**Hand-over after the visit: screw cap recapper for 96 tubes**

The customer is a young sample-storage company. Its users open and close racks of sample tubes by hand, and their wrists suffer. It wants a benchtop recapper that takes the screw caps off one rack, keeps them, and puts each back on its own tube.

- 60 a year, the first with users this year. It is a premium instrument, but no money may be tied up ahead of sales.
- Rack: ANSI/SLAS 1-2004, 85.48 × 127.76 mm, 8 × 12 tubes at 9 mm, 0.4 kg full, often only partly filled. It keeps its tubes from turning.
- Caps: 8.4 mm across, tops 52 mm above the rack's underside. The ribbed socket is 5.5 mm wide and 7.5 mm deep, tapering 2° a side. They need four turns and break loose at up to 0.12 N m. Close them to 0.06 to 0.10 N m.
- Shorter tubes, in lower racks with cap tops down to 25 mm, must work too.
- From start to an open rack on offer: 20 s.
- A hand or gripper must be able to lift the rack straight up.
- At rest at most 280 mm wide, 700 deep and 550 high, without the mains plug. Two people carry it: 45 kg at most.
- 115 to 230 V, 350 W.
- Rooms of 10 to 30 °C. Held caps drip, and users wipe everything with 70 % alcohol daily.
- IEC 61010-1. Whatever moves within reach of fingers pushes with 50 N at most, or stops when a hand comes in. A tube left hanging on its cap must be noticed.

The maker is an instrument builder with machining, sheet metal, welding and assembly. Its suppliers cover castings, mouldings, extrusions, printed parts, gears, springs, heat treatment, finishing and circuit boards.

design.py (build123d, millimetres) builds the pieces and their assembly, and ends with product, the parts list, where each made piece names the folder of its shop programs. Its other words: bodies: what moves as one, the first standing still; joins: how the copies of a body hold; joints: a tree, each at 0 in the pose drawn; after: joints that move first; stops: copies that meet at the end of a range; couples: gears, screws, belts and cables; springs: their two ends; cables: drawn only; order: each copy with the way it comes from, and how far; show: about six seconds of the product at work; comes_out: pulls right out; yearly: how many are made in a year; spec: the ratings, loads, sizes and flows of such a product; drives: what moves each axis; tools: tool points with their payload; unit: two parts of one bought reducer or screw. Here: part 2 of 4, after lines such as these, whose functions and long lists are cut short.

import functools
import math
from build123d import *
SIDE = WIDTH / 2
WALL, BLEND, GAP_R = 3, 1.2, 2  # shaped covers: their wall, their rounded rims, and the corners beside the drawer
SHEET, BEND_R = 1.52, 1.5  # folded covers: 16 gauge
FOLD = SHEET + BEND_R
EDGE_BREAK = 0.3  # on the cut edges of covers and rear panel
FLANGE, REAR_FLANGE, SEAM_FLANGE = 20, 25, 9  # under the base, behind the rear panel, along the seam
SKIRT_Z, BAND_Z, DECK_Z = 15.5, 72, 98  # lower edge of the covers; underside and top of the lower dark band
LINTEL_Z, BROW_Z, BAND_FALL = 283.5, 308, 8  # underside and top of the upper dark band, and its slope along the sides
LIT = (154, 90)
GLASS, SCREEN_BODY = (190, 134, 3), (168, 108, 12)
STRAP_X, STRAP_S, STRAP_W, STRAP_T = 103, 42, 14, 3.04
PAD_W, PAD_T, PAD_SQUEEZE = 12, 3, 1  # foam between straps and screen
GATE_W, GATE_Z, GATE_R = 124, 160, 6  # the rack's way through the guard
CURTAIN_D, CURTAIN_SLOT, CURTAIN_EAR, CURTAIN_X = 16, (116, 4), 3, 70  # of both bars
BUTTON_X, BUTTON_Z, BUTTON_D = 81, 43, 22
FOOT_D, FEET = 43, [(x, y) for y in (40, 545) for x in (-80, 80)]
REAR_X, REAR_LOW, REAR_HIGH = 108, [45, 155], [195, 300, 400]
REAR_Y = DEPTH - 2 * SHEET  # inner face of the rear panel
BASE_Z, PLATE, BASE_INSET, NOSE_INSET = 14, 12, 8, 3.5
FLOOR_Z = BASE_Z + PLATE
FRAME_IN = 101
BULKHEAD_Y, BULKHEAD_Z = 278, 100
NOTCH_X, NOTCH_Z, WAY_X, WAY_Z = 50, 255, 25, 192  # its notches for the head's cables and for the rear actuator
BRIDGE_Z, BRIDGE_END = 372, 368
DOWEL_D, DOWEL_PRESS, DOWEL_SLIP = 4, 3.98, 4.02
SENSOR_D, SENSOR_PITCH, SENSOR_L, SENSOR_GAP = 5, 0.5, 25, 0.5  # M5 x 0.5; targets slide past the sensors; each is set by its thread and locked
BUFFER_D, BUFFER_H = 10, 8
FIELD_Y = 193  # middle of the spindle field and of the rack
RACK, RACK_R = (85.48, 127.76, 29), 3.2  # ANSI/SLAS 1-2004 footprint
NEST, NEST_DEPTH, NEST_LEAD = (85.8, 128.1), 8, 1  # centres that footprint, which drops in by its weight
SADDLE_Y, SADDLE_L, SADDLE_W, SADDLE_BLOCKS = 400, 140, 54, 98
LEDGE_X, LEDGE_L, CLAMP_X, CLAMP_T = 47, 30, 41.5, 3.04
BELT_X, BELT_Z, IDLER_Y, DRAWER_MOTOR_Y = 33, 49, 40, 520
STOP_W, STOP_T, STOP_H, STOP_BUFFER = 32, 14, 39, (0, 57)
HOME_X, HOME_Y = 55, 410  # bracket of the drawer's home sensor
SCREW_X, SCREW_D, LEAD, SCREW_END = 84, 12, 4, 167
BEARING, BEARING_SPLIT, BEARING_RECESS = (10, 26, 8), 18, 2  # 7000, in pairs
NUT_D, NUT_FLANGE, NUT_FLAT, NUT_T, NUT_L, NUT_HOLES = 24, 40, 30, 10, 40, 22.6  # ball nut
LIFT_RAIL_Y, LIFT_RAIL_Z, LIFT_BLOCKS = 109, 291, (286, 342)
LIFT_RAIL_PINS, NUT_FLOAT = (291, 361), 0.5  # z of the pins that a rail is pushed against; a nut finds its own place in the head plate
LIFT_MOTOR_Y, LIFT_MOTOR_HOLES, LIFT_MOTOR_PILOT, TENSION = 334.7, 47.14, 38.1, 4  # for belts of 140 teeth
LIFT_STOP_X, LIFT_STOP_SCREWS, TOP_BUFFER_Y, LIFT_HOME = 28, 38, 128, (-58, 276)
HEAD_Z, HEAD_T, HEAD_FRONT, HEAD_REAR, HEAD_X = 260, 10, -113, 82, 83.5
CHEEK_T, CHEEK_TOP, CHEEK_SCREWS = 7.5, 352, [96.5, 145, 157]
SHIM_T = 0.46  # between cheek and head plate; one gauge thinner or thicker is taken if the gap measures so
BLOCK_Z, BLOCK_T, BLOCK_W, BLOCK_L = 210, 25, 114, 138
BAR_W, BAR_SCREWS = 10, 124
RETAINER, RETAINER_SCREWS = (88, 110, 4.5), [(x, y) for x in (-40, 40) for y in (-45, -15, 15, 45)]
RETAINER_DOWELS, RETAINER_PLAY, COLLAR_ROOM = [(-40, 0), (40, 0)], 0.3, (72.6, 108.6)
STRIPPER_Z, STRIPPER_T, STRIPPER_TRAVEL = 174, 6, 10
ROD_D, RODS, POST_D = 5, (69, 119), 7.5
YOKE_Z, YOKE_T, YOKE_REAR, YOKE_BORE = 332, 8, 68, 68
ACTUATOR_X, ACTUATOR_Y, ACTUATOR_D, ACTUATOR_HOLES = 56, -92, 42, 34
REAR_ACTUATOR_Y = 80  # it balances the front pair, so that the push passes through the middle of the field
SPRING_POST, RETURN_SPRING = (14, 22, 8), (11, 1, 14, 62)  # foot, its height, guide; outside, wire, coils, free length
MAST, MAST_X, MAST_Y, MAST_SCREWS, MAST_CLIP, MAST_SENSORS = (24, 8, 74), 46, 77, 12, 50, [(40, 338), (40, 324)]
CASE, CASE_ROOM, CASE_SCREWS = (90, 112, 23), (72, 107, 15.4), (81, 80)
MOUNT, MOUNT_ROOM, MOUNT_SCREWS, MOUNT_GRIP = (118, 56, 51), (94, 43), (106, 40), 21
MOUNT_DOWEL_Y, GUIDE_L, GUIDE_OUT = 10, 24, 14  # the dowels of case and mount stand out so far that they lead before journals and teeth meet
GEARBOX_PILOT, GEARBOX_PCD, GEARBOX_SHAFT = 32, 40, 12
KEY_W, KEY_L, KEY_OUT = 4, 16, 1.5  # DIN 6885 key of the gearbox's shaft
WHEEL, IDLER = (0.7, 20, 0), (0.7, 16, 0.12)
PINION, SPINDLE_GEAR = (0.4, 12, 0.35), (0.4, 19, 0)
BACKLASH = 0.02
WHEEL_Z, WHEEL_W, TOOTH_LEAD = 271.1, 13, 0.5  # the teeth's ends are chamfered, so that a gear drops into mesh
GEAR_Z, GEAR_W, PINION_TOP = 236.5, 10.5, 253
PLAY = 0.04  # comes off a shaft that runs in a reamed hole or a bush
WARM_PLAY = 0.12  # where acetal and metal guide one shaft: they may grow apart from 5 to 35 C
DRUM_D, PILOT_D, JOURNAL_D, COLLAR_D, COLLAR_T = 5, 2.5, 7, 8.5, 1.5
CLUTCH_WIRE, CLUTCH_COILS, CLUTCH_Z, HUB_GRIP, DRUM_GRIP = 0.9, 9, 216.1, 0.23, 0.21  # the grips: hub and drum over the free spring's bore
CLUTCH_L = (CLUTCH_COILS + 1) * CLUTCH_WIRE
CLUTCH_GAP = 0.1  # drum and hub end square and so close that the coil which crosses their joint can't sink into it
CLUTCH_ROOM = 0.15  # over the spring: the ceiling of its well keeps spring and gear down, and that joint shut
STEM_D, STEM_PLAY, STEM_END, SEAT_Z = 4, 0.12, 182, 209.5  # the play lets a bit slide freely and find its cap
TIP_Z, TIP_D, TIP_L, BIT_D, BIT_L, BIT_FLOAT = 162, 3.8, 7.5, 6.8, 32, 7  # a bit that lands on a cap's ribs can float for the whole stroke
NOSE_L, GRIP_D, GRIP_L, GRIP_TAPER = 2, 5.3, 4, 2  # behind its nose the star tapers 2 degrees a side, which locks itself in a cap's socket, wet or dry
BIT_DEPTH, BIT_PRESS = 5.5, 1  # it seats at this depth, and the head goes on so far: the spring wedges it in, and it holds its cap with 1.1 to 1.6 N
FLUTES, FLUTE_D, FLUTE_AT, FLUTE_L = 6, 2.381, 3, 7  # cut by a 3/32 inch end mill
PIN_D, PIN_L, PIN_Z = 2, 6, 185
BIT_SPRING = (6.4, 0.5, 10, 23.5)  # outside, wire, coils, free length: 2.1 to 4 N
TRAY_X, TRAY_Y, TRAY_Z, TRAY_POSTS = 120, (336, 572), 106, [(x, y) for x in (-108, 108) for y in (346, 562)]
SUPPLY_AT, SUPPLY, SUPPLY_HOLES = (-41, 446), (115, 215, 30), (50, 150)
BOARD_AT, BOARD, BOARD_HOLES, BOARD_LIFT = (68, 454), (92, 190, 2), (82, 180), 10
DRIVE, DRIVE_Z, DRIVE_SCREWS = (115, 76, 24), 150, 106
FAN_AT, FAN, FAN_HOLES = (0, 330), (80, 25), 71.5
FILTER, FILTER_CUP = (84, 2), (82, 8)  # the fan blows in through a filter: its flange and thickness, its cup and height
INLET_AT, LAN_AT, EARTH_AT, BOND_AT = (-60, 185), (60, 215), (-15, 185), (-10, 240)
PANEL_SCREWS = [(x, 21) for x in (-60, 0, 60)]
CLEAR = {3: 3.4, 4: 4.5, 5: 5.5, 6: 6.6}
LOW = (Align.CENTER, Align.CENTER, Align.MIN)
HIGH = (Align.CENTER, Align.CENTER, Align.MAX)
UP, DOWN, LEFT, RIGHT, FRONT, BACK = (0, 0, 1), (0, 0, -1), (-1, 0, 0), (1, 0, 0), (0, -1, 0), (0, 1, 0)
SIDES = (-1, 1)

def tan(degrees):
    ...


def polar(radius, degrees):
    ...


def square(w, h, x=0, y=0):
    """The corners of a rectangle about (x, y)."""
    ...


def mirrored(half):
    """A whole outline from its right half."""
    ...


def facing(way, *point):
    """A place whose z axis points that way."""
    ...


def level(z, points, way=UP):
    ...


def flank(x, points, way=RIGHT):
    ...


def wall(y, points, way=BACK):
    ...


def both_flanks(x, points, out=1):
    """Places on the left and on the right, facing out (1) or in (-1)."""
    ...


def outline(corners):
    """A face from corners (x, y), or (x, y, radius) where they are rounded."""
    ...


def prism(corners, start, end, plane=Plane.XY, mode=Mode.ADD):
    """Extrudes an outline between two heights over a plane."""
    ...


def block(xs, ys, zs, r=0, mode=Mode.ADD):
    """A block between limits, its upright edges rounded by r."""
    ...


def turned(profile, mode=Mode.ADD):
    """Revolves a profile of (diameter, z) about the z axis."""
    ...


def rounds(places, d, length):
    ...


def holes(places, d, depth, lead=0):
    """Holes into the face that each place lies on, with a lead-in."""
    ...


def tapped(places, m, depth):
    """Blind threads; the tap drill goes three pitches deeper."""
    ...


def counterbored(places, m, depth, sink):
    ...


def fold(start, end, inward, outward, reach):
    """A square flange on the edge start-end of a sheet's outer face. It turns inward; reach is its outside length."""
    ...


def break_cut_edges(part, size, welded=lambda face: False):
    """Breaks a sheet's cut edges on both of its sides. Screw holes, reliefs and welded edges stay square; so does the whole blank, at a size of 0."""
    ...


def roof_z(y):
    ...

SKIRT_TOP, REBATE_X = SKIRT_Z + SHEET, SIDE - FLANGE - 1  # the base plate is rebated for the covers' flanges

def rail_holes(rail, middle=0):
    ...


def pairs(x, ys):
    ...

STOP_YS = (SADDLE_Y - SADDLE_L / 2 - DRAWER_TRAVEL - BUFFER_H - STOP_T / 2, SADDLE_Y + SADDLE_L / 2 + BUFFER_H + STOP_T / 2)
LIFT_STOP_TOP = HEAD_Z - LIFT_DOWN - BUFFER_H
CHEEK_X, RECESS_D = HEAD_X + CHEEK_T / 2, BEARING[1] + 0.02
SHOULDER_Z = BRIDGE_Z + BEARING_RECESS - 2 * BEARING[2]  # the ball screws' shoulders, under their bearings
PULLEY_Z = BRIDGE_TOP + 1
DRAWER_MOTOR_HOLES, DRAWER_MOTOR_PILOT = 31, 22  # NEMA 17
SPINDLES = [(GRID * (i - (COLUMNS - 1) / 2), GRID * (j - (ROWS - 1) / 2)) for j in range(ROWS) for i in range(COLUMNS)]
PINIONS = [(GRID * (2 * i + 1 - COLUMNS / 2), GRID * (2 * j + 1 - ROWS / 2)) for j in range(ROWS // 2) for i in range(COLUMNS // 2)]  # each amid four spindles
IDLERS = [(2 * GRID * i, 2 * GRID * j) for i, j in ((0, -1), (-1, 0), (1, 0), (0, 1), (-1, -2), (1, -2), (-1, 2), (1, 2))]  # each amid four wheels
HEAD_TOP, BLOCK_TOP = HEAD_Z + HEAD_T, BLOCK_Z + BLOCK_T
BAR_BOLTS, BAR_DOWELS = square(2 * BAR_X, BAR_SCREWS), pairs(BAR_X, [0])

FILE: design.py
CASE_DOWELS, MOUNT_DOWELS = pairs(CASE_SCREWS[0] / 2, [0]), pairs(MOUNT_SCREWS[0] / 2, [MOUNT_DOWEL_Y])
PLATE_X = HEAD_X - SHIM_T
ACTUATORS, ACTUATOR_TURNS = pairs(ACTUATOR_X, [ACTUATOR_Y]) + [(0, REAR_ACTUATOR_Y)], (45, 45, 0)
ACTUATOR_BOLTS = [(x + u, y + v) for (x, y), a in zip(ACTUATORS, ACTUATOR_TURNS) for u, v in (polar(s * ACTUATOR_HOLES / 2, a) for s in SIDES)]
NUT_BOLTS = [p for s in SIDES for p in square(NUT_HOLES, NUT_HOLES, s * SCREW_X, 0)]
MAST_BOLTS = [(MAST_X + s * MAST_SCREWS / 2, MAST_Y) for s in SIDES]
GEARBOX_BOLTS = [polar(GEARBOX_PCD / 2, a) for a in (45, 135, 225, 315)]
COLLAR_Z = BLOCK_Z + RETAINER[2] + 0.05
DRUM_END, HUB_END = (CLUTCH_Z + (CLUTCH_L + s * CLUTCH_GAP) / 2 for s in SIDES)  # shaft drum and gear hub meet in the middle of the clutch spring
PINION_PIN, GEAR_PIN, GEAR_PIN_L = 3, 6, 8  # journals: a pinion's foot in the block; on both sides of every wheel and idler, and their length
BUSHES = {5: (7, 5, 11, 1), 6: (8, 8, 12, 1)}  # bore: outside, length, flange, its thickness
DRIVE_HUB, SET_SCREW_Z = (24, HEAD_TOP + CASE[2] + 1, 23), HEAD_TOP + CASE[2] + 12  # diameter, z, length


def tip_d(gear):
    module, teeth, shift = gear
    return module * (teeth + 2 + 2 * shift)


def toothed(gear, start, end):
    """Cuts 20 degree involute teeth into the blank between two heights; a tooth lies on +x."""
    module, teeth, shift = gear
    alpha, pitch = math.radians(20), module * teeth / 2
    base, root, tip = pitch * math.cos(alpha), pitch - module * (1.25 - shift), tip_d(gear) / 2 + 0.02
    involute = lambda r: math.tan(a := math.acos(min(base / r, 1))) - a
    half = lambda r: math.degrees((module * (math.pi / 2 + 2 * shift * math.tan(alpha)) - BACKLASH) / (2 * pitch) + involute(pitch) - involute(r))
    radii = [max(base, root), (max(base, root) + tip) / 2, tip]
    rise, fall = [polar(r, half(r)) for r in radii], [polar(r, 360 / teeth - half(r)) for r in radii]
    with BuildSketch(mode=Mode.PRIVATE) as gap:
        with BuildLine():
            ThreePointArc(*rise)
            Polyline(rise[2], polar(tip + module, 180 / teeth), fall[2])
            ThreePointArc(*fall)
            floor = [polar(root, half(root)), polar(root, 360 / teeth - half(root))] if base > root else []
            Polyline(rise[0], *floor, fall[0])
        make_face()
    gaps = [Pos(0, 0, start) * Rot(0, 0, k * 360 / teeth) * gap.face() for k in range(teeth)]
    extrude(gaps, amount=end - start, dir=UP, mode=Mode.SUBTRACT)


# Holes that fit
BUSH_SEAT, NUT_SEAT, GEARBOX_SEAT, POST_HOLE = BUSHES[GEAR_PIN][0] - 0.01, NUT_D + NUT_FLOAT, GEARBOX_PILOT + 0.03, 9
SEAT_DEPTH, KEYWAY_W, KEYWAY_END, KEYWAY_DEPTH = 3.5, KEY_W + 0.02, GEARBOX_SHAFT / 2 + KEY_OUT + 0.3, KEY_L + 1.5
HUB_BORE, PINION_BORE, ROD_BORE, SHAFT_BORE, PIN_BORE = DRUM_D + 0.03, PINION_PIN + 0.02, ROD_D + 0.2, GEARBOX_SHAFT + 0.02, PIN_D - 0.02  # the rods' holes let the acetal grow
CLUTCH_WELL, CASE_EYE = round(DRUM_D + 2 * CLUTCH_WIRE + 0.3, 1), 13


def make_head_plate():
    ear = SCREW_X + NUT_FLAT / 2 + 0.5
    with BuildPart() as part:
        prism(mirrored([(76, HEAD_FRONT, 2), (PLATE_X, HEAD_FRONT + 10, 2), (PLATE_X, -23, 5.5), (ear, -23, 4), (ear, 23, 4), (66, 40, 10), (66, HEAD_REAR, 4), (WAY_X - 1, HEAD_REAR, 5.5), (WAY_X - 1, REAR_ACTUATOR_Y + 13, 4)]), 0, HEAD_T)
        holes(level(HEAD_T, PINIONS + IDLERS), BUSH_SEAT, HEAD_T, 0.3)
        holes(level(0, square(*RODS), DOWN), BUSHES[ROD_D][0], HEAD_T, 0.3)
        holes(level(0, pairs(SCREW_X, [0]), DOWN), NUT_SEAT, HEAD_T, 0.5)
        holes(level(HEAD_T, BAR_DOWELS + CASE_DOWELS + MOUNT_DOWELS), DOWEL_PRESS, HEAD_T)
        holes(level(HEAD_T, BAR_BOLTS + NUT_BOLTS + square(*CASE_SCREWS) + square(*MOUNT_SCREWS)), 4, HEAD_T)
        holes(level(HEAD_T, ACTUATOR_BOLTS + MAST_BOLTS), CLEAR[4], HEAD_T)
        holes(level(HEAD_T, [(0, ACTUATOR_Y)]), POST_HOLE, HEAD_T)
        tapped(both_flanks(PLATE_X, [(y - FIELD_Y, HEAD_T / 2) for y in CHEEK_SCREWS]), 4, 9.5)
    return part.part


def make_side_bar():
    height = HEAD_Z - BLOCK_TOP
    with BuildPart() as part:
        block((-BAR_W / 2, BAR_W / 2), (-BLOCK_L / 2, BLOCK_L / 2), (0, height))
        holes(level(height, [(0, s * BAR_SCREWS / 2) for s in SIDES]), CLEAR[4], height)
        holes(level(height, [(0, 0)]), DOWEL_SLIP, height, 0.3)
    return part.part


def make_guide_block():
    with BuildPart() as part:
        block((-BLOCK_W / 2, BLOCK_W / 2), (-BLOCK_L / 2, BLOCK_L / 2), (0, BLOCK_T), 1)
        w, l, floor = RETAINER[0] / 2 + RETAINER_PLAY, RETAINER[1] / 2 + RETAINER_PLAY, RETAINER[2]
        block((-w, w), (-l, l), (0, floor), 5, Mode.SUBTRACT)  # room for the retainer
        w, l = COLLAR_ROOM[0] / 2, COLLAR_ROOM[1] / 2
        block((-w, w), (-l, l), (floor, floor + COLLAR_T + 0.1), 4, Mode.SUBTRACT)  # its ceiling takes the thrust of the collars, on 17 mm2 each
        holes(level(BLOCK_T, SPINDLES), HUB_BORE, BLOCK_T, 0.3)  # bearings of the gear hubs
        holes(level(0, SPINDLES, DOWN), CLUTCH_WELL, CLUTCH_Z + CLUTCH_L + CLUTCH_ROOM - BLOCK_Z)  # room for the clutches and their grease
        tapped(level(floor, RETAINER_SCREWS, DOWN), 3, 9)
        holes(level(BLOCK_T, RETAINER_DOWELS), DOWEL_SLIP, BLOCK_T)
        holes(level(BLOCK_T, PINIONS), PINION_BORE, 6.5, 0.3)
        holes(level(BLOCK_T, square(*RODS)), ROD_BORE, BLOCK_T, 0.3)
        holes(level(BLOCK_T, BAR_BOLTS), CLEAR[4], BLOCK_T)
        holes(level(BLOCK_T, BAR_DOWELS), DOWEL_SLIP, 7)
    return part.part


def make_retainer():  # lower bearing plate of the spindles
    w, l, t = RETAINER
    with BuildPart() as part:
        block((-w / 2, w / 2), (-l / 2, l / 2), (0, t), 5.5)
        holes(level(t, SPINDLES), JOURNAL_D, t, 0.3)
        holes(level(t, RETAINER_DOWELS), DOWEL_PRESS, t, 0.3)
        holes(level(t, RETAINER_SCREWS), CLEAR[3], t)
    return part.part


def chamfered(d, z, way, size=0.3):
    """The end of a profile that starts (way 1) or ends (way -1) at z with a chamfer."""
    return [(0, z), (d - 2 * size, z), (d, z + way * size)][::way]


HUB, GEAR_TOP, PILOT_DEPTH = DRUM_D - 0.01, GEAR_Z + GEAR_W, 5
DRUM = HUB - HUB_GRIP + DRUM_GRIP
GEAR_BLANK = [(0, HUB_END), (HUB, HUB_END), (HUB, BLOCK_TOP + 0.05), (6.2, BLOCK_TOP + 0.05), (6.2, GEAR_Z), (tip_d(SPINDLE_GEAR), GEAR_Z),
              *chamfered(tip_d(SPINDLE_GEAR), GEAR_TOP, -1, TOOTH_LEAD)[:2], (3, GEAR_TOP), *chamfered(3, GEAR_TOP + 1.8, -1)]
SHAFT = [*chamfered(STEM_D - STEM_PLAY, STEM_END, 1), (STEM_D - STEM_PLAY, SEAT_Z), *chamfered(JOURNAL_D - WARM_PLAY, SEAT_Z, 1, 0.2)[1:], (JOURNAL_D - WARM_PLAY, COLLAR_Z), (COLLAR_D, COLLAR_Z), (COLLAR_D, COLLAR_Z + COLLAR_T),
         (DRUM, COLLAR_Z + COLLAR_T), (DRUM, DRUM_END), (PILOT_D - PLAY, DRUM_END), *chamfered(PILOT_D - PLAY, HUB_END + 4, -1)]
BIT_TOP, BIT_FLOOR, SLOT_W = TIP_Z + BIT_L, STEM_END - BIT_FLOAT - 1, PIN_D + 0.1


def grip_d(height):
    """The diameter of a bit's locking taper at a height over its tip."""
    return GRIP_D + 2 * (height - NOSE_L) * tan(GRIP_TAPER)


BIT = [(0, TIP_Z), (TIP_D, TIP_Z), (GRIP_D, TIP_Z + NOSE_L), (grip_d(NOSE_L + GRIP_L), TIP_Z + NOSE_L + GRIP_L), (BIT_D, TIP_Z + TIP_L), (BIT_D, BIT_TOP), (0, BIT_TOP)]


def make_spindle_gear():
    with BuildPart() as part:
        turned(GEAR_BLANK)
        holes(level(HUB_END, [(0, 0)], DOWN), PILOT_D, PILOT_DEPTH)
        toothed(SPINDLE_GEAR, GEAR_Z, GEAR_TOP)
    return part.part


def make_spindle_shaft():
    with BuildPart() as part:
        turned(SHAFT)
        holes(flank(STEM_D, [(0, PIN_Z)]), PIN_BORE, 2 * STEM_D)
    return part.part


def make_bit():
    with BuildPart() as part:
        turned(BIT)
        holes(level(BIT_TOP, [(0, 0)]), STEM_D, BIT_TOP - BIT_FLOOR, 0.3)
        with BuildSketch(Plane.YZ):  # the cross pin drives in this slot
            with Locations((0, PIN_Z - BIT_FLOAT / 2)):
                SlotCenterToCenter(BIT_FLOAT, SLOT_W, rotation=90)
        extrude(amount=BIT_D, both=True, mode=Mode.SUBTRACT)
        with BuildSketch(Plane.XY.offset(TIP_Z)):  # star that drives the ribs of an internal-thread cap
            with PolarLocations(FLUTE_AT + 1, FLUTES):
                SlotCenterToCenter(2, FLUTE_D)
        extrude(amount=FLUTE_L, mode=Mode.SUBTRACT)
    return part.part


def coil(outer, wire, length):
    with BuildPart() as part:
        turned([(outer - 2 * wire, 0), (outer, 0), (outer, length), (outer - 2 * wire, length)])
    return part.part


CLUTCH_FREE, CLUTCH_FITTED = DRUM - DRUM_GRIP + CLUTCH_WIRE, DRUM - 0.04 + CLUTCH_WIRE  # mean diameters: as wound, and as drawn, opened onto the drum


def make_bit_spring():
    return coil(*BIT_SPRING[:2], SEAT_Z - BIT_TOP)


def make_clutch_spring():  # screwed over drum and hub the way that it slips
    return coil(CLUTCH_FITTED + CLUTCH_WIRE, CLUTCH_WIRE, CLUTCH_L)


def make_return_spring():  # 14 to 20 N; it bears the stripper's weight
    return coil(*RETURN_SPRING[:2], YOKE_Z - HEAD_TOP - SPRING_POST[1])


def gear_rim(gear, start, end):
    """The part of a profile that becomes a gear's teeth, chamfered at both ends."""
    return [*chamfered(tip_d(gear), start, 1, TOOTH_LEAD)[1:], *chamfered(tip_d(gear), end, -1, TOOTH_LEAD)[:2]]


PINION_FOOT, GEAR_JOURNAL, PINION_Z, WHEEL_TOP = PINION_BORE - PLAY, GEAR_PIN + 0.02 - PLAY, GEAR_Z - 0.3, WHEEL_Z + WHEEL_W
PINION_NECK, NECK_TOP, FOOT_END, SHOULDER_R = 4, HEAD_TOP - GEAR_PIN_L + 0.5, BLOCK_TOP - 5.5, 0.5
PINION_BLANK = [*chamfered(PINION_FOOT, FOOT_END, 1), (PINION_FOOT, PINION_Z), *gear_rim(PINION, PINION_Z, PINION_TOP)[:2], (tip_d(PINION), PINION_TOP), (PINION_NECK, PINION_TOP), (PINION_NECK, NECK_TOP),
                (GEAR_JOURNAL, NECK_TOP), (GEAR_JOURNAL, WHEEL_Z), *gear_rim(WHEEL, WHEEL_Z, WHEEL_TOP), (GEAR_JOURNAL, WHEEL_TOP), *chamfered(GEAR_JOURNAL, WHEEL_TOP + GEAR_PIN_L, -1, 0.5)]
IDLER_BLANK = [*chamfered(GEAR_JOURNAL, -GEAR_PIN_L, 1, 0.5), (GEAR_JOURNAL, 0), *gear_rim(IDLER, 0, WHEEL_W), (GEAR_JOURNAL, WHEEL_W), *chamfered(GEAR_JOURNAL, WHEEL_W + GEAR_PIN_L, -1, 0.5)]
DRIVE_LOW, DRIVE_TOP, DRIVE_NECK, SHAFT_DEPTH = DRIVE_HUB[1] - WHEEL_Z, DRIVE_HUB[1] + DRIVE_HUB[2] - WHEEL_Z, 9.4, 19
HOB_RELIEF = 5  # the hub's underside is a cone, which the hob runs out along
DRIVE_BLANK = [*chamfered(tip_d(IDLER), 0, 1, TOOTH_LEAD), (tip_d(IDLER), WHEEL_W), (DRIVE_NECK, WHEEL_W), (DRIVE_NECK, DRIVE_LOW), *chamfered(DRIVE_HUB[0], DRIVE_LOW, 1, HOB_RELIEF)[1:], *chamfered(DRIVE_HUB[0], DRIVE_TOP, -1, 0.5)]


def journal_fillets(part, low, top):
    """Rounds the corners between a gear's two faces and its journals, where the quench would start a crack."""
    fillet([e for e in part.edges().filter_by(GeomType.CIRCLE) if abs(2 * e.radius - GEAR_JOURNAL) < 0.01 and low - 0.1 < e.center().Z < top + 0.1], SHOULDER_R)


def make_pinion_shaft():  # one piece with its wheel
    with BuildPart() as part:
        turned(PINION_BLANK)
        journal_fillets(part, WHEEL_Z, WHEEL_TOP)
        toothed(PINION, PINION_Z, PINION_TOP)
        toothed(WHEEL, WHEEL_Z, WHEEL_TOP)
    return part.part


def make_idler_gear():
    with BuildPart() as part:
        turned(IDLER_BLANK)
        journal_fillets(part, 0, WHEEL_W)
        toothed(IDLER, 0, WHEEL_W)
    return part.part


def make_drive_pinion():  # hangs on the gearbox's shaft amid four wheels, whose forces cancel
    with BuildPart() as part:
        turned(DRIVE_BLANK)
        toothed(IDLER, 0, WHEEL_W)
        holes(level(DRIVE_TOP, [(0, 0)]), SHAFT_BORE, SHAFT_DEPTH, 0.2)
        with BuildSketch(Plane.XY.offset(DRIVE_TOP)):  # DIN 6885 keyway, milled from the hub's face
            SlotCenterPoint((0, KEYWAY_END / 2), (0, KEYWAY_END), KEYWAY_W)
        extrude(amount=-KEYWAY_DEPTH, mode=Mode.SUBTRACT)
        holes(wall(-DRIVE_HUB[0] / 2, [(0, SET_SCREW_Z - WHEEL_Z)], FRONT), 6, DRIVE_HUB[0] / 2)
    return part.part


def make_gear_case():
    w, l, h = CASE
    with BuildPart() as part:
        block((-w / 2, w / 2), (-l / 2, l / 2), (0, h), 4)
        block((-CASE_ROOM[0] / 2, CASE_ROOM[0] / 2), (-CASE_ROOM[1] / 2, CASE_ROOM[1] / 2), (0, CASE_ROOM[2]), 8, Mode.SUBTRACT)
        holes(level(CASE_ROOM[2], PINIONS + IDLERS, DOWN), BUSH_SEAT, h, 0.3)
        holes(level(h, [(0, 0)]), CASE_EYE, h)
        holes(level(h, square(*CASE_SCREWS)), CLEAR[4], h)
        holes(level(0, CASE_DOWELS, DOWN), DOWEL_SLIP, h, 0.3)
    return part.part


def make_motor_mount():
    w, l, h = MOUNT
    with BuildPart() as part:
        prism(mirrored([(MOUNT_ROOM[0] / 2, MOUNT_ROOM[1]), (MOUNT_ROOM[0] / 2, 0), (w / 2, 0), (w / 2, h)]), -l / 2, l / 2, Plane.XZ)
        holes(level(h, [(0, 0)]), DRIVE_HUB[0] + 1.5, h)
        holes(level(h, [(0, 0)]), GEARBOX_SEAT, SEAT_DEPTH, 0.3)
        holes(level(h, GEARBOX_BOLTS), CLEAR[5], h)
        counterbored(level(h, square(*MOUNT_SCREWS)), 4, h, h - MOUNT_GRIP)
        holes(level(0, MOUNT_DOWELS, DOWN), DOWEL_SLIP, GUIDE_OUT + 2, 0.3)
    return part.part


def make_mast():  # carries the stripper's sensors and the head's cables
    w, t, h = MAST
    with BuildPart() as part:
        prism(mirrored([(w / 2, 0), (w / 2, h, 3)]), -t / 2, t / 2, Plane.XZ)
        holes(wall(t / 2, [(x - MAST_X, z - HEAD_TOP) for x, z in MAST_SENSORS]), SENSOR_D, t)
        tapped(level(0, pairs(MAST_SCREWS / 2, [0]), DOWN), 4, 11)
        tapped(level(h, [(MAST_CLIP - MAST_X, 0)]), 4, 9)
    return part.part


# ==== Stripper

POST_L = BLOCK_Z - STRIPPER_Z - STRIPPER_T
ROD_L, ROD_ENDS = YOKE_Z - BLOCK_Z, (8, 14.5)  # between its shoulders; the threaded ends
ROD_GROUND, RELIEF_D, RELIEF_W, POST_THREAD, BIT_HOLE, YOKE_HOLE = ROD_D - 0.02, 2.9, 1.5, 9, round(BIT_D + 0.4, 1), 4.2
POST = [*chamfered(POST_D, 0, 1), *chamfered(POST_D, POST_L, -1)]
ROD = [*chamfered(4, -ROD_ENDS[0], 1, 0.5), (4, -RELIEF_W), (RELIEF_D, -RELIEF_W), (RELIEF_D, 0), (ROD_GROUND, 0),
       (ROD_GROUND, ROD_L), (RELIEF_D, ROD_L), (RELIEF_D, ROD_L + RELIEF_W), (4, ROD_L + RELIEF_W), *chamfered(4, ROD_L + ROD_ENDS[1], -1, 0.5)]
SPRING_POST_L, SPRING_POST_THREAD = YOKE_Z + YOKE_T + 2 - HEAD_TOP, 12
SPRING_GUIDE = [*chamfered(SPRING_POST[0], 0, 1, 0.5), SPRING_POST[:2], (SPRING_POST[2], SPRING_POST[1]), *chamfered(SPRING_POST[2], SPRING_POST_L, -1, 1)]


def make_stripper_plate():
    with BuildPart() as part:
        block((-BLOCK_W / 2, BLOCK_W / 2), (-BLOCK_L / 2, BLOCK_L / 2), (0, STRIPPER_T), 1)
        holes(level(STRIPPER_T, SPINDLES), BIT_HOLE, STRIPPER_T)
        holes(level(0, square(*RODS), DOWN), CLEAR[4], STRIPPER_T, (9 - CLEAR[4]) / 2)  # countersunk for ISO 10642 M4
    return part.part


def make_stripper_post():
    with BuildPart() as part:
        turned(POST)
        tapped(level(0, [(0, 0)], DOWN) + level(POST_L, [(0, 0)]), 4, POST_THREAD)
    return part.part


def make_stripper_rod():
    with BuildPart() as part:
        turned(ROD)
    return part.part


def make_yoke():
    with BuildPart() as part:
        prism(mirrored([(ACTUATOR_X + 10, ACTUATOR_Y - 10, 8), (ACTUATOR_X + 10, ACTUATOR_Y + 12, 8), (MAST_X, ACTUATOR_Y + 28, 8), (MAST_X, YOKE_REAR, 3),
                        (12, YOKE_REAR, 8), (12, REAR_ACTUATOR_Y + 10, 8)]), 0, YOKE_T)
        holes(level(YOKE_T, [(0, 0)]), YOKE_BORE, YOKE_T)
        holes(level(YOKE_T, square(*RODS) + ACTUATORS), YOKE_HOLE, YOKE_T)
        holes(level(YOKE_T, [(0, ACTUATOR_Y)]), SPRING_POST[2] + 0.5, YOKE_T)
    return part.part


def make_spring_post():
    with BuildPart() as part:
        turned(SPRING_GUIDE)
        tapped(level(0, [(0, 0)], DOWN), 8, SPRING_POST_THREAD)
    return part.part


# ==== Rear bay

TRAY_TOP = TRAY_Z + SHEET
SUPPLY_BOLTS, BOARD_BOLTS = square(*SUPPLY_HOLES, *SUPPLY_AT), square(*BOARD_HOLES, *BOARD_AT)
COVER_BOLTS = pairs(REAR_X, REAR_LOW + REAR_HIGH)
FAN_BOLTS = square(FAN_HOLES, FAN_HOLES, *FAN_AT)
INLET_BOLTS = [(INLET_AT[0] + s * 20, INLET_AT[1]) for s in SIDES]
LAN_BOLTS = [(LAN_AT[0] + s * 14, LAN_AT[1]) for s in SIDES]
CLINCH_HOLE = {3: 4.2, 4: 5.4}


def make_tray():
    with BuildPart() as part:
        edge = TRAY_X - FOLD
        block((-edge, edge), TRAY_Y, (TRAY_Z, TRAY_TOP))
        for s in SIDES:
            fold((s * edge, TRAY_Y[0], TRAY_TOP), (s * edge, TRAY_Y[1], TRAY_TOP), DOWN, (s, 0, 0), 15)
        holes(level(TRAY_TOP, TRAY_POSTS + SUPPLY_BOLTS), CLEAR[4], SHEET)
        holes(level(TRAY_TOP, BOARD_BOLTS), CLINCH_HOLE[3], SHEET)
    return part.part


def make_rear_panel(edge_break=EDGE_BREAK):
    with BuildPart() as part:
        with BuildSketch(Plane.XZ):
            edge, sill = SIDE - SEAM_FLANGE - 1, SKIRT_TOP + 0.5  # the covers' flanges and the roof slide past it
            add(outline(mirrored([(REBATE_X, SKIRT_Z, 1), (REBATE_X, sill), (edge, sill, 2), (edge, roof_z(REAR_Y) - SHEET - 0.5, 2)])))
            with Locations(INLET_AT):
                RectangleRounded(27.5, 47.5, 2, mode=Mode.SUBTRACT)  # IEC 60320 C14 inlet with switch and fuse
            with Locations(LAN_AT):
                RectangleRounded(17, 15, 1, mode=Mode.SUBTRACT)  # RJ45 coupler
            for k in range(-4, 5):  # fan's inlet: slots too narrow for a finger
                with Locations((FAN_AT[0], FAN_AT[1] + 8 * k)):
                    SlotOverall(round(2 * math.sqrt(37**2 - (8 * k) ** 2)), 4.5, mode=Mode.SUBTRACT)
            with Locations((0, 66)):  # air outlet, below the electrics
                with GridLocations(62, 8, 3, 7):
                    SlotOverall(54, 4.5, mode=Mode.SUBTRACT)
        extrude(amount=-SHEET)
        break_cut_edges(part, edge_break)
        holes(wall(SHEET, COVER_BOLTS), CLINCH_HOLE[4], SHEET)
        holes(wall(SHEET, INLET_BOLTS), CLINCH_HOLE[3], SHEET)
        holes(wall(SHEET, PANEL_SCREWS + FAN_BOLTS), CLEAR[4], SHEET)
        holes(wall(SHEET, LAN_BOLTS), CLEAR[3], SHEET)
        holes(wall(SHEET, [EARTH_AT, BOND_AT]), 4, SHEET)
    return part.part


def make_motion_board():
    with BuildPart() as part:
        Box(*BOARD, align=LOW)
        holes(level(BOARD[2], square(*BOARD_HOLES)), 3.2, BOARD[2])
    return part.part


# ==== Bought parts, drawn simply to their sizes

HEX_KEY = {3: 2.5, 4: 3, 5: 4, 6: 5, 8: 6}
CAP_HEAD = {3: 5.5, 4: 7, 5: 8.5, 6: 10, 8: 13}


def hexagon(flats, start, end, mode=Mode.ADD):
    prism([polar(flats / math.sqrt(3), 60 * k) for k in range(6)], start, end, mode=mode)


def shank(m, length):
    return [(0, -length), (0.77 * m, -length), (m, 0.12 * m - length), (m, 0)]


@functools.cache
def cap_screw(m, length):  # ISO 4762
    with BuildPart() as part:
        turned([*shank(m, length), (CAP_HEAD[m], 0), (CAP_HEAD[m], 0.9 * m), (0.9 * CAP_HEAD[m], m), (0, m)])
        hexagon(HEX_KEY[m], 0.45 * m, m, Mode.SUBTRACT)
    return part.part


@functools.cache
def button_screw(m, length):  # ISO 7380
    with BuildPart() as part:
        turned([*shank(m, length), (1.9 * m, 0), (1.9 * m, 0.08 * m), (1.5 * m, 0.35 * m), (0.8 * m, 0.55 * m), (0, 0.55 * m)])
        hexagon(HEX_KEY[m] - 0.5, 0.2 * m, m, Mode.SUBTRACT)
    return part.part

@functools.cache
def pan_screw(m, length):  # ISO 7045
    with BuildPart() as part:
        turned([*shank(m, length), (2 * m, 0), (2 * m, 0.35 * m), (1.7 * m, 0.62 * m), (1.2 * m, 0.775 * m), (0, 0.775 * m)])
        with Locations((0, 0, m)):
            Box(1.1 * m, 0.25 * m, 1.4 * m, mode=Mode.SUBTRACT)
            Box(0.25 * m, 1.1 * m, 1.4 * m, mode=Mode.SUBTRACT)
    return part.part


@functools.cache
def flat_screw(m, length):  # ISO 10642
    with BuildPart() as part:
        turned([*shank(m, length)[:3], (m, -0.62 * m), (2.24 * m, 0), (0, 0)])
        hexagon(HEX_KEY[m] - 0.5, -0.45 * m, 0, Mode.SUBTRACT)
    return part.part


def set_screw(m, length):  # ISO 4026
    with BuildPart() as part:
        turned([*shank(m, length), (0, 0)])
        hexagon(m / 2, -m / 2, 0, Mode.SUBTRACT)
    return part.part


@functools.cache
def nut(m, flats, height):
    with BuildPart() as part:
        hexagon(flats, 0, height)
        holes(level(height, [(0, 0)]), m, height)
    return part.part


@functools.cache
def locking_nut(m):  # ISO 10511
    flats, body, height = {4: (7, 3.2, 5), 10: (16, 8.4, 11.4)}[m]
    with BuildPart() as part:
        hexagon(flats, 0, body)
        turned([(0, body), (0.94 * flats, body), (0.94 * flats, height - 0.3 * (height - body)), (0.8 * flats, height), (0, height)])
        holes(level(height, [(0, 0)]), m, height)
    return part.part


@functools.cache
def dowel(d, length):  # ISO 2338
    with BuildPart() as part:
        turned([(0, 0), (0.8 * d, 0), (d, 0.1 * d), (d, length - 0.1 * d), (0.8 * d, length), (0, length)])
    return part.part


@functools.cache
def ring(bore, outside, start, end):
    with BuildPart() as part:
        turned([(bore, start), (outside, start), (outside, end), (bore, end)])
    return part.part


@functools.cache
def spun(*profile):
    with BuildPart() as part:
        turned(profile)
    return part.part


def clinch_nut(m):
    return spun((m, -0.9), (CLINCH_HOLE[m], -0.9), (CLINCH_HOLE[m], 0), ({3: 6.3, 4: 7.9}[m], 0), ({3: 6.3, 4: 7.9}[m], m / 2), (m, m / 2))


def bush(bore):
    outside, length, flange, t = BUSHES[bore]
    return spun((bore + 0.03, t - length), (outside - 0.4, t - length), (outside, t - length + 0.5), (outside, 0), (flange, 0), (flange, t), (bore + 1, t), (bore + 0.03, t - 0.5))


WASHER_T, STUD_FLANGE = 0.8, 1


def make_weld_stud():  # ISO 13918 PT
    return spun((0, 0), (5.5, 0), (5.5, STUD_FLANGE), (3.5, STUD_FLANGE), (3.5, 2), (4, 2), (4, 11.6), (3.2, 12), (0, 12))


def make_foot_cup():
    return spun((0, 4.5), (FOOT_D - 1, 4.5), (FOOT_D, 5), (FOOT_D, BASE_Z), (8, BASE_Z), (8, BASE_Z + 11), (0, BASE_Z + 11))


def make_foot_pad():
    return spun((0, 0), (FOOT_D - 5, 0), (FOOT_D - 3, 1), (FOOT_D - 3, 4.5), (0, 4.5))


def make_buffer_stud():
    return spun((0, -1.5), (BUFFER_D, -1.5), (BUFFER_D, 0), (4, 0), (4, 10), (0, 10))


def make_buffer_rubber():
    return spun((0, -BUFFER_H), (8.4, -BUFFER_H), (9.7, -1.5), (0, -1.5))


def make_sensor():  # its face on z = 0
    return spun((0, -SENSOR_L), (SENSOR_D - 1, -SENSOR_L), (SENSOR_D, 0.5 - SENSOR_L), (SENSOR_D, 0), (0, 0))


BEAM_L, BEAM_OUT = 18, 8  # a light beam's head, and how far it stands out of the upright


def make_beam_head():
    with BuildPart() as part:
        turned([(0, -BEAM_L), (SENSOR_D, -BEAM_L), (SENSOR_D, -2), (3, 0), (0, 0)])
        hexagon(8, -BEAM_OUT, 2.5 - BEAM_OUT)
    return part.part


def rail_section(rail, length, play, mode=Mode.ADD):
    w, h = rail["w"] / 2 + play, rail["h"]
    prism(mirrored([(w, -play), (w, 0.45 * h), (0.83 * w, 0.58 * h), (0.83 * w, 0.68 * h), (w, 0.8 * h), (w, h + play)]), -length / 2, length / 2, Plane.YZ, mode)


def profile_rail(rail):
    with BuildPart() as part:
        rail_section(rail, rail["length"], 0)
        seats = level(rail["h"], [(x, 0) for x in rail_holes(rail)])
        holes(seats, 3.5, rail["h"])
        holes(seats, 6, rail["sink"])
    return part.part


def carriage(rail):
    with BuildPart() as part:
        with Locations((0, 0, rail["gap"])):
            Box(rail["steel"], rail["wide"], rail["top"] - rail["gap"], align=LOW)
            Box(rail["long"], rail["wide"] - 0.6, rail["top"] - rail["gap"] - 0.5, align=LOW)  # end caps with wipers
        rail_section(rail, rail["long"], 0.1, Mode.SUBTRACT)
        holes(level(rail["top"], square(rail["along"], rail["across"])), 3, rail["deep"])
    return part.part


BIG_PULLEY = dict(teeth=40, pitch=3, land=0.38, depth=1.25, face=10, flange=42, hub=26, hub_l=10.5, bore=BEARING[0], screw=4, seat=BEARING[0] / 2)
SMALL_PULLEY = dict(teeth=20, pitch=3, land=0.38, depth=1.25, face=20.5, flange=23, hub=18, hub_l=9, bore=8, screw=4, seat=3.5)
DRAWER_PULLEY = dict(teeth=20, pitch=2, land=0.254, depth=0.75, face=7, flange=16, hub=16, hub_l=7, bore=5, screw=3, seat=2)
IDLER_PULLEY = dict(DRAWER_PULLEY, hub_l=0, bore=10.1)
LIFT_BELT = dict(first=SMALL_PULLEY, second=BIG_PULLEY, teeth=140, wide=9, back=0.85, span=math.hypot(SCREW_X, LIFT_MOTOR_Y - FIELD_Y))
DRAWER_BELT = dict(first=DRAWER_PULLEY, second=IDLER_PULLEY, teeth=500, wide=6, back=0.376, span=DRAWER_MOTOR_Y - IDLER_Y)
SET_SCREW_L = 5
LOCK_NUT_Z = PULLEY_Z + BIG_PULLEY["hub_l"] + BIG_PULLEY["face"] + 2
JOURNAL_TOP = LOCK_NUT_Z + 13.5


def pitch_r(pulley):
    return pulley["teeth"] * pulley["pitch"] / (2 * math.pi)


def timing_pulley(pulley):
    """Hub on z = 0, teeth above it between two flanges; a groove lies on +x, the set screw on +y."""
    r, low = pitch_r(pulley) - pulley["land"], pulley["hub_l"] + 1
    top, hub = low + pulley["face"], [(pulley["hub"], 0), (pulley["hub"], low - 1)] * bool(pulley["hub_l"]) * (pulley["hub"] != pulley["flange"])
    with BuildPart() as part:
        turned([(pulley["bore"], 0), *hub, (pulley["flange"], low - 1 if hub else 0), (pulley["flange"], low), (2 * r, low), (2 * r, top), (pulley["flange"], top), (pulley["flange"], top + 1), (pulley["bore"], top + 1)])
        with BuildSketch(Plane.XY.offset(low)):
            with PolarLocations(r, pulley["teeth"]):
                Polygon((0.2, 0.38 * pulley["pitch"]), (-pulley["depth"], 0.2 * pulley["pitch"]), (-pulley["depth"], -0.2 * pulley["pitch"]), (0.2, -0.38 * pulley["pitch"]), align=None)
        extrude(amount=pulley["face"], mode=Mode.SUBTRACT)
        if pulley["hub_l"]:
            holes(wall(pulley["hub"] / 2, [(0, pulley["hub_l"] / 2)]), pulley["screw"], pulley["hub"] / 2)
    return part.part


def hub_screw(pulley):
    """Where a pulley's set screw lies, its point on the shaft."""
    return facing(BACK, 0, pulley["seat"] + SET_SCREW_L, pulley["hub_l"] / 2)


def belt_run(belt):
    """Pitch radii, the angle of the straight runs (radians) and their length."""
    r1, r2 = pitch_r(belt["first"]), pitch_r(belt["second"])
    a = math.asin((r1 - r2) / belt["span"])
    return r1, r2, a, belt["span"] * math.cos(a)


def belt_point(belt, s, h):
    """The point s along the pitch line, clockwise from the top of the first pulley, and h outside it."""
    r1, r2, a, run = belt_run(belt)
    wrap = r2 * (math.pi - 2 * a)
    if s < run:
        return (r1 + h) * math.sin(a) + s * math.cos(a), (r1 + h) * math.cos(a) - s * math.sin(a)
    if s < run + wrap:
        x, y = polar(r2 + h, 90 - math.degrees(a + (s - run) / r2))
        return belt["span"] + x, y
    if s < 2 * run + wrap:
        s -= run + wrap
        return belt["span"] + (r2 + h) * math.sin(a) - s * math.cos(a), -(r2 + h) * math.cos(a) - s * math.sin(a)
    return polar(r1 + h, math.degrees(a - (s - 2 * run - wrap) / r1) - 90)


def belt_phase(belt, groove):
    """With a groove of the first pulley at that angle: how far along the belt its first tooth lies, and the angle of a groove of the second pulley."""
    p, (r1, r2, a, run) = belt["first"]["pitch"], belt_run(belt)
    first_tooth = (2 * run + r2 * (math.pi - 2 * a) + r1 * (a - math.radians(groove + 90))) % p
    return first_tooth, 90 - math.degrees(a + (first_tooth - run) % p / r2)


def timing_belt(belt, groove):
    """Round its two pulleys, the first at the origin and the second on +x."""
    pulley, (r1, r2, a, run), first_tooth = belt["first"], belt_run(belt), belt_phase(belt, groove)[0]
    p, land, tip = pulley["pitch"], 0.02 - pulley["land"], -pulley["land"] - 0.94 * pulley["depth"]
    tooth = [(-0.32 * p, land), (-0.16 * p, tip), (0.16 * p, tip), (0.32 * p, land)]
    inside = [belt_point(belt, (first_tooth + k * p + u) % (belt["teeth"] * p), h) for k in range(belt["teeth"]) for u, h in tooth]
    top1, top2 = belt_point(belt, 0, belt["back"]), belt_point(belt, run, belt["back"])
    with BuildPart() as part:
        with BuildLine(mode=Mode.PRIVATE) as back:
            Line(top1, top2)
            ThreePointArc(top2, (belt["span"] + r2 + belt["back"], 0), (top2[0], -top2[1]))
            Line((top2[0], -top2[1]), (top1[0], -top1[1]))
            ThreePointArc((top1[0], -top1[1]), (-r1 - belt["back"], 0), top1)
        extrude(Pos(0, 0, -belt["wide"] / 2) * Face(back.wire(), [Wire.make_polygon([(x, y, 0) for x, y in inside])]), amount=belt["wide"], dir=UP)
    return part.part


def make_ball_screw():
    length, journal, top = SHOULDER_Z - SCREW_END, BEARING[0], JOURNAL_TOP - SHOULDER_Z
    track = Edge.make_helix(LEAD, LEAD, SCREW_D / 2 + 0.1)
    groove = Solid.sweep(Face(Wire.make_circle(1.25, Plane(track @ 0, z_dir=BACK))), track, is_frenet=True)
    with BuildPart() as part:
        turned([(0, -length), (SCREW_D - 1, -length), (SCREW_D, 0.5 - length), (SCREW_D, 0), (journal, 0), (journal, top - 0.6), (journal - 1.2, top), (0, top)])
        add([Pos(0, 0, k * LEAD - length - 2.3) * Rot(0, 0, 20) * groove for k in range(int(length / LEAD) - 1)], mode=Mode.SUBTRACT)
    return part.part


def make_ball_nut():  # the flange's seating face on z = 0
    with BuildPart() as part:
        turned([(SCREW_D + 0.1, -NUT_T), (NUT_FLANGE, -NUT_T), (NUT_FLANGE, 0), (NUT_D, 0), (NUT_D, NUT_L - NUT_T - 0.8), (NUT_D - 1.6, NUT_L - NUT_T), (SCREW_D + 0.1, NUT_L - NUT_T)])
        Box(NUT_FLAT, NUT_FLANGE, 2 * NUT_L, mode=Mode.INTERSECT)
        holes(level(0, square(NUT_HOLES, NUT_HOLES)), CLEAR[4], NUT_T)
    return part.part


DRAWER_MOTOR = (42.3, 40, DRAWER_MOTOR_PILOT, DRAWER_PULLEY["bore"], DRAWER_MOTOR_HOLES, 3, [(36, 16)])  # NEMA 17 with encoder
LIFT_STEPPER = (56.4, 56, LIFT_MOTOR_PILOT, SMALL_PULLEY["bore"], LIFT_MOTOR_HOLES, 4, [(54, 29), (40, 16)])  # NEMA 23 with brake and encoder


def stepper(side, length, pilot, shaft, pitch, m, rear):
    """Square stepper, its flange on z = 0; rear lists the round housings (diameter, length) behind it."""
    with BuildPart() as part:
        Box(side, side, length, align=HIGH)
        chamfer(part.edges().filter_by(Axis.Z), 0.1 * side)
        Cylinder(pilot / 2, 1.6, align=LOW)
        for d, tall in rear:
            rounds(level(-length, [(0, 0)], DOWN), d, tall)
            length += tall
        holes(level(1.6, [(0, 0)]), shaft + 0.1, 10)
        holes(level(0, square(pitch, pitch)), m, 1.5 * m)
    return part.part


SHAFT_FLAT = 0.5


def motor_shaft(d, length, flat):  # its flat faces +y
    with BuildPart() as part:
        turned([(0, -8), (d, -8), (d, length - 0.4), (d - 0.8, length), (0, length)])
        block((-d, d), (d / 2 - SHAFT_FLAT, d), (length - flat, length), mode=Mode.SUBTRACT)
    return part.part


SPINDLE_MOTOR = (52, 65, 60, 45)  # gearbox diameter and length, motor diameter and length


def make_spindle_motor():  # its flange on z = 0, the shaft toward +z
    d1, l1, d2, l2 = SPINDLE_MOTOR
    with BuildPart() as part:
        turned([(0, -l1 - l2), (d2 - 16, -l1 - l2), (d2 - 16, 8 - l1 - l2), (d2, 8 - l1 - l2), (d2, -l1), (d1, -l1), (d1, 0), (GEARBOX_PILOT, 0), (GEARBOX_PILOT, 3), (0, 3)])
        holes(level(3, [(0, 0)]), GEARBOX_SHAFT + 0.1, 11.5)
        holes(level(0, GEARBOX_BOLTS), 5, 10)
    return part.part


def make_gearbox_shaft():  # with its key, which faces -y
    length = 22
    with BuildPart() as part:
        turned([(0, -8), (GEARBOX_SHAFT, -8), (GEARBOX_SHAFT, length - 0.4), (GEARBOX_SHAFT - 0.8, length), (0, length)])
        with BuildSketch(Plane.XZ):
            with Locations((0, length - 1 - KEY_L / 2)):
                SlotOverall(KEY_L, KEY_W, rotation=90)
        extrude(amount=GEARBOX_SHAFT / 2 + KEY_OUT)
    return part.part


NOSE_H = YOKE_Z - STRIPPER_TRAVEL - HEAD_TOP  # the yoke comes down onto the actuators' noses


def make_actuator_case():
    with BuildPart() as part:
        turned([(0, 0), (ACTUATOR_D - 2, 0), (ACTUATOR_D, 1), (ACTUATOR_D, 35), (ACTUATOR_D - 2, 36), (16, 36), (16, NOSE_H), (0, NOSE_H)])
        holes(level(NOSE_H, [(0, 0)]), 6.06, 36)
        holes(level(0, pairs(ACTUATOR_HOLES / 2, [0]), DOWN), 4, 7)
    return part.part


def make_actuator_plunger():  # its shoulder on z = 0
    return spun((0, -34), (6, -34), (6, 0), (4, 0), (4, ROD_ENDS[1]), (0, ROD_ENDS[1]))


def make_screen_glass():  # its front on z = 0
    with BuildPart() as part:
        Box(*GLASS, align=HIGH)
        Box(*LIT, GLASS[2], align=HIGH, mode=Mode.SUBTRACT)
    return part.part


def make_screen_panel():
    with BuildPart() as part:
        Box(*LIT, GLASS[2], align=HIGH)
    return part.part


def make_screen_computer():
    with BuildPart() as part:
        with Locations((0, 0, -GLASS[2])):
            Box(*SCREEN_BODY, align=HIGH)
            Box(110, 2 * STRAP_S - STRAP_W - 4, SCREEN_BODY[2] + 14, align=HIGH)
    return part.part


def make_screen_pad():
    with BuildPart() as part:
        Box(SCREEN_BODY[0], PAD_W, PAD_T, align=LOW)
    return part.part


def sensor_bar():  # light curtain or scanner: the underside of its ears on z = 0; it looks down
    with BuildPart() as part:
        block((-CURTAIN_X - 6, CURTAIN_X + 6), (-CURTAIN_D / 2, CURTAIN_D / 2), (0, CURTAIN_EAR), 3)
        Box(GATE_W, CURTAIN_D, BROW_Z - LINTEL_Z - WALL - 1, align=HIGH)
        holes(level(CURTAIN_EAR, pairs(CURTAIN_X, [0])), CLEAR[4], CURTAIN_EAR)
    return part.part


def make_button_body():
    with BuildPart() as part:
        turned([(0, -30), (BUTTON_D - 2, -30), (BUTTON_D - 2, -16), (BUTTON_D, -16), (BUTTON_D, 0), (25, 0), (25, 1), (22.6, 2.2), (19.4, 2.2), (19.4, 1.6), (17.2, 1.6), (17.2, -3.4), (0, -3.4)])
        with Locations(*[(x, y, -30) for x, y in ((-5.5, 0), (0, 0), (5.5, 0), (0, -5.5), (0, 5.5))]):
            Box(0.5, 2.8, 7, align=HIGH)
    return part.part


def make_button_cap():
    return spun((0, -3.4), (17, -3.4), (17, 2.2), (16.4, 2.5), (0, 2.5))


def make_supply():  # terminals toward +y
    w, l, h = SUPPLY
    with BuildPart() as part:
        Box(w, l, h, align=LOW)
        block((-w, w), (l / 2 - 17, l), (1.5, h), mode=Mode.SUBTRACT)
        block((-w / 2 + 3, w / 2 - 25), (l / 2 - 17, l / 2 - 2), (0, 17))
        with Locations(*[(9.5 * k - w / 2 + 3.75, l / 2 - 9.5, 0) for k in range(10)]):
            Box(1.5, 15, 25, align=LOW)
        holes(level(h, [(0, 38 - l / 2)]), 60, 1)
        holes(level(0, square(*SUPPLY_HOLES), DOWN), 4, 4)
    return part.part


def make_servo_drive():  # its back on z = 0
    w, l, h = DRIVE
    with BuildPart() as part:
        Box(w, l, 3, align=LOW)
        Box(w - 20, l, h, align=LOW)
        holes(level(3, pairs(DRIVE_SCREWS / 2, [0])), CLEAR[4], 3)
    return part.part


def make_fan_frame():
    side, depth = FAN
    with BuildPart() as part:
        for z in (0, depth - 4):
            block((-side / 2, side / 2), (-side / 2, side / 2), (z, z + 4), 3.5)
        Cylinder(side / 2 - 0.2, depth, align=LOW)
        holes(level(depth, [(0, 0)]), 76.4, depth)
        Cylinder(17.5, 3, align=LOW)
        Box(side - 2, 4, 3, align=LOW)
        Box(4, side - 2, 3, align=LOW)
        holes(level(depth, square(FAN_HOLES, FAN_HOLES)), 4.3, depth)
    return part.part


def make_fan_rotor():
    with BuildPart() as part:
        rounds(level(3, [(0, 0)]), 35, FAN[1] - 3.5)
        with Locations(*[Rot(0, 0, k * 360 / 7) * Pos(25, 0, 14) * Rot(55, 0, 0) for k in range(7)]):
            Box(22, 20, 1.2)
    return part.part


MAT_D, MAT_T = FILTER_CUP[0] - 4, FILTER_CUP[1] - 1.2


def make_filter_frame():  # its back on z = 0
    (side, t), (cup, h) = FILTER, FILTER_CUP
    with BuildPart() as part:
        block((-side / 2, side / 2), (-side / 2, side / 2), (0, t), 4)
        Cylinder(cup / 2, h, align=LOW)
        holes(level(0, [(0, 0)], DOWN), MAT_D, MAT_T)
        with BuildSketch(Plane.XY.offset(MAT_T)):  # grille
            with GridLocations(1, 10, 1, 8):
                Rectangle(cup, 8.5)
            Circle(MAT_D / 2 - 1, mode=Mode.INTERSECT)
        extrude(amount=h, mode=Mode.SUBTRACT)
        holes(level(t, square(FAN_HOLES, FAN_HOLES)), CLEAR[4], t)
    return part.part


def make_filter_mat():
    return spun((0, 0), (MAT_D, 0), (MAT_D, MAT_T), (0, MAT_T))


def make_inlet():  # the flange's back on z = 0
    with BuildPart() as part:
        prism(mirrored([(15.5, -25.75, 2), (26, 0, 6), (15.5, 25.75, 2)]), 0, 3)
        block((-13.5, 13.5), (-23.5, 23.5), (-24, 0), 2.3)
        prism(mirrored([(12.3, -21.8), (12.3, -10.2), (7.3, -5.2)]), -13.5, 3, mode=Mode.SUBTRACT)
        with Locations((-7, -15.5, -14), (7, -15.5, -14), (0, -11.5, -14)):
            Box(2, 4, 15.5, align=LOW)
        with Locations((-7, -15.5, -24), (7, -15.5, -24), (0, -11.5, -24), *[(x, y, -24) for x, y in square(8, 7, 0, 14)]):
            Box(0.8, 4.8, 8, align=HIGH)
        block((-12, 12), (-3.5, 4), (3, 3.8))  # fuse drawer
        prism([(-8.8, 3), (8.8, 3), (8.8, 6.5), (0, 4), (-8.8, 4)], -20.3, -7.7, Plane.XZ)  # rocker
        holes(level(3, pairs(20, [0])), CLEAR[3], 3)
    return part.part


def make_lan_coupler():  # seats on z = 0 behind the panel
    with BuildPart() as part:
        block((-18, 18), (-9, 9), (-6, 0), 3)
        block((-10, 10), (-9, 9), (-30, 0))
        block((-6, 6), (-4, 4), (-14, 0), mode=Mode.SUBTRACT)
        holes(level(0, pairs(14, [0])), 3, 6)
    return part.part


TERMINAL_T, TERMINAL_L, BARREL_Z = 0.8, 19, 2.3


def make_ring_terminal():
    with BuildPart() as part:
        Cylinder(4, TERMINAL_T, align=LOW)
        block((-2, 2), (-9, 0), (0, TERMINAL_T))
        rounds(wall(-8, [(0, BARREL_Z)], FRONT), 4.5, TERMINAL_L - 8)
        holes(level(TERMINAL_T, [(0, 0)]), 4.3, TERMINAL_T)
    return part.part


def make_edge_strip():  # the sheet's edge at the origin, the sheet toward -y
    with BuildPart() as part:
        prism([(-5, -1.2), (1.2, -1.2, 1), (1.2, SHEET + 1.2, 1), (-5, SHEET + 1.2), (-5, SHEET - 0.05), (0, SHEET), (0, 0), (-5, 0.05)], -100, 100, Plane.YZ)
    return part.part


def make_tray_post():
    with BuildPart() as part:
        hexagon(7, 0, TRAY_Z - FLOOR_Z)
        Cylinder(2, 8, align=HIGH)
        holes(level(TRAY_Z - FLOOR_Z, [(0, 0)]), 4, 10)
    return part.part


CLIP_D, CLIP_REACH, CLIP_T = 12, 12, 1.2
CLIP_MIDDLE = CLIP_D / 2 + CLIP_T - 0.05


def make_cable_clip():  # its screw at the origin, the loop at +x with its axis along y
    with BuildPart() as part:
        block((-5, CLIP_REACH), (-5, 5), (0, 2 * CLIP_T))
        rounds(wall(-5, [(CLIP_REACH, CLIP_MIDDLE)]), CLIP_D + 2 * CLIP_T - 0.1, 10)
        holes(wall(5, [(CLIP_REACH, CLIP_MIDDLE)]), CLIP_D, 10)
        holes(level(2 * CLIP_T, [(0, 0)]), CLEAR[4], 2 * CLIP_T)
    return part.part


# ==== Labware in the nest

RACK_STEP, RACK_LEDGE, RACK_KEY, RACK_Z = 4, 1.5, 4.5, DECK_Z - NEST_DEPTH  # one corner of the step is cut off, to tell the rack's ends apart
CAP_RIBS, CAP_D, CAP_GROOVE = 6, 8.4, (0.4, 1.6)  # depth and width of the grooves between a cap's outer ribs
TUBE_Z, CAP_Z, CAP_H, PLUG_L = RACK_Z + 3, 136, 6, 6
REACH = TIP_Z - CAP_Z - CAP_H + BIT_DEPTH  # the lift's way down until the bits sit in the caps


def make_rack():
    w, l, h = RACK
    with BuildPart() as part:
        block((-w / 2, w / 2), (-l / 2, l / 2), (0, h - RACK_STEP), RACK_R)
        x, y = w / 2 - RACK_LEDGE, l / 2 - RACK_LEDGE
        prism([(-x, -y, 2), (x - RACK_KEY, -y), (x, RACK_KEY - y), (x, y, 2), (-x, y, 2)], 0, h)
        holes(level(h, SPINDLES), 8.1, h + RACK_Z - TUBE_Z)
    return part.part


def make_tube():
    return spun((0, TUBE_Z), (4, TUBE_Z), (8, TUBE_Z + 4), (8, CAP_Z), (7, CAP_Z), (7, TUBE_Z + 4.3), (3.5, TUBE_Z + 0.8), (0, TUBE_Z + 0.8))


def make_cap():
    top, mouth, depth = CAP_Z + CAP_H, 0.4, 7.5
    socket = [(grip_d(BIT_DEPTH) + 2 * mouth, top), (grip_d(BIT_DEPTH - mouth), top - mouth), (grip_d(BIT_DEPTH - depth), top - depth), (0, top - depth)]
    with BuildPart() as part:
        turned([(0, CAP_Z - PLUG_L), (7, CAP_Z - PLUG_L), (7, CAP_Z), (CAP_D, CAP_Z), (CAP_D, top), *socket])
        with Locations((0, 0, CAP_Z)), PolarLocations(CAP_D / 2, CAP_RIBS):
            Box(2 * CAP_GROOVE[0], CAP_GROOVE[1], CAP_H, align=LOW, mode=Mode.SUBTRACT)
    return part.part


# ==== Where things lie

HEAD = Pos(0, FIELD_Y, 0)
SADDLE = Pos(0, SADDLE_Y, 0)
BIT_TURN = -90  # the cross pins lie along y
WHEEL_TURN, IDLER_TURN = 45, 180 / IDLER[1]  # tooth into gap
SPINDLE_AXES = [HEAD * Pos(x, y) * Rot(0, 0, BIT_TURN) for x, y in SPINDLES]
PINION_AXES = [HEAD * Pos(x, y) * Rot(0, 0, WHEEL_TURN) for x, y in PINIONS]
IDLER_AXES = [HEAD * Pos(x, y) * Rot(0, 0, IDLER_TURN) for x, y in IDLERS]
MOTOR_AXIS = HEAD * Rot(0, 0, IDLER_TURN)
MOUNT_TOP = HEAD_TOP + MOUNT[2]

LIFT_BELT_Z = PULLEY_Z + BIG_PULLEY["hub_l"] + 1 + BIG_PULLEY["face"] / 2
LIFT_BELT_TURN = math.degrees(math.atan2(FIELD_Y - LIFT_MOTOR_Y, SCREW_X))
LIFT_GROOVE = 90 - LIFT_BELT_TURN
LIFT_SIDES = [Pos(0, 0, PULLEY_Z + LOCK_NUT_Z) * Rot(0, 180, 0), Pos()]  # the left belt drive is the right one turned over
LIFT_MOTOR = Pos(0, LIFT_MOTOR_Y, BRIDGE_Z)
SMALL_PULLEY_AT = Pos(0, LIFT_MOTOR_Y, PULLEY_Z - SMALL_PULLEY["hub_l"])
BIG_PULLEYS = [side * Pos(SCREW_X, FIELD_Y, PULLEY_Z) * Rot(0, 0, LIFT_BELT_TURN + belt_phase(LIFT_BELT, LIFT_GROOVE)[1]) for side in LIFT_SIDES]
SCREW_AXES = [Pos(s * SCREW_X, FIELD_Y) for s in SIDES]
BEARING_SEATS = [axis * Pos(0, 0, SHOULDER_Z + k * BEARING[2]) for axis in SCREW_AXES for k in (0, 1)]
LIFT_RAILS = [Plane((s * FRAME_IN, LIFT_RAIL_Y, 0), x_dir=UP, z_dir=(-s, 0, 0)).location for s in SIDES]
DRAWER_WAY = Pos(0, 0, FLOOR_Z) * Rot(0, 0, 90)


def drawer_drive(x, y=DRAWER_MOTOR_Y):
    """A place on the drawer motor's axis, or on the idler's; its x axis points along the belt."""
    return Plane((x, y, BELT_Z), x_dir=FRONT, z_dir=LEFT).location


DRAWER_PULLEY_AT = drawer_drive(BELT_X + DRAWER_PULLEY["face"] / 2 + 1 + DRAWER_PULLEY["hub_l"])
IDLER_SLEEVE = 10
BUFFERS = (wall(STOP_YS[0] + STOP_T / 2, [STOP_BUFFER], FRONT) + wall(STOP_YS[1] - STOP_T / 2, [STOP_BUFFER])
           + level(LIFT_STOP_TOP, pairs(LIFT_STOP_X, [BULKHEAD_Y - STOP_T / 2 - 1]), DOWN) + level(BRIDGE_Z, pairs(CHEEK_X, [TOP_BUFFER_Y])))
SENSORS = (flank(LEDGE_X + SENSOR_GAP, [(HOME_Y, BELT_Z)], LEFT) + wall(FIELD_Y + HEAD_REAR + SENSOR_GAP, [LIFT_HOME], FRONT)  # drawer home, lift home
           + wall(FIELD_Y + YOKE_REAR + SENSOR_GAP, MAST_SENSORS, FRONT))  # stripper up and down
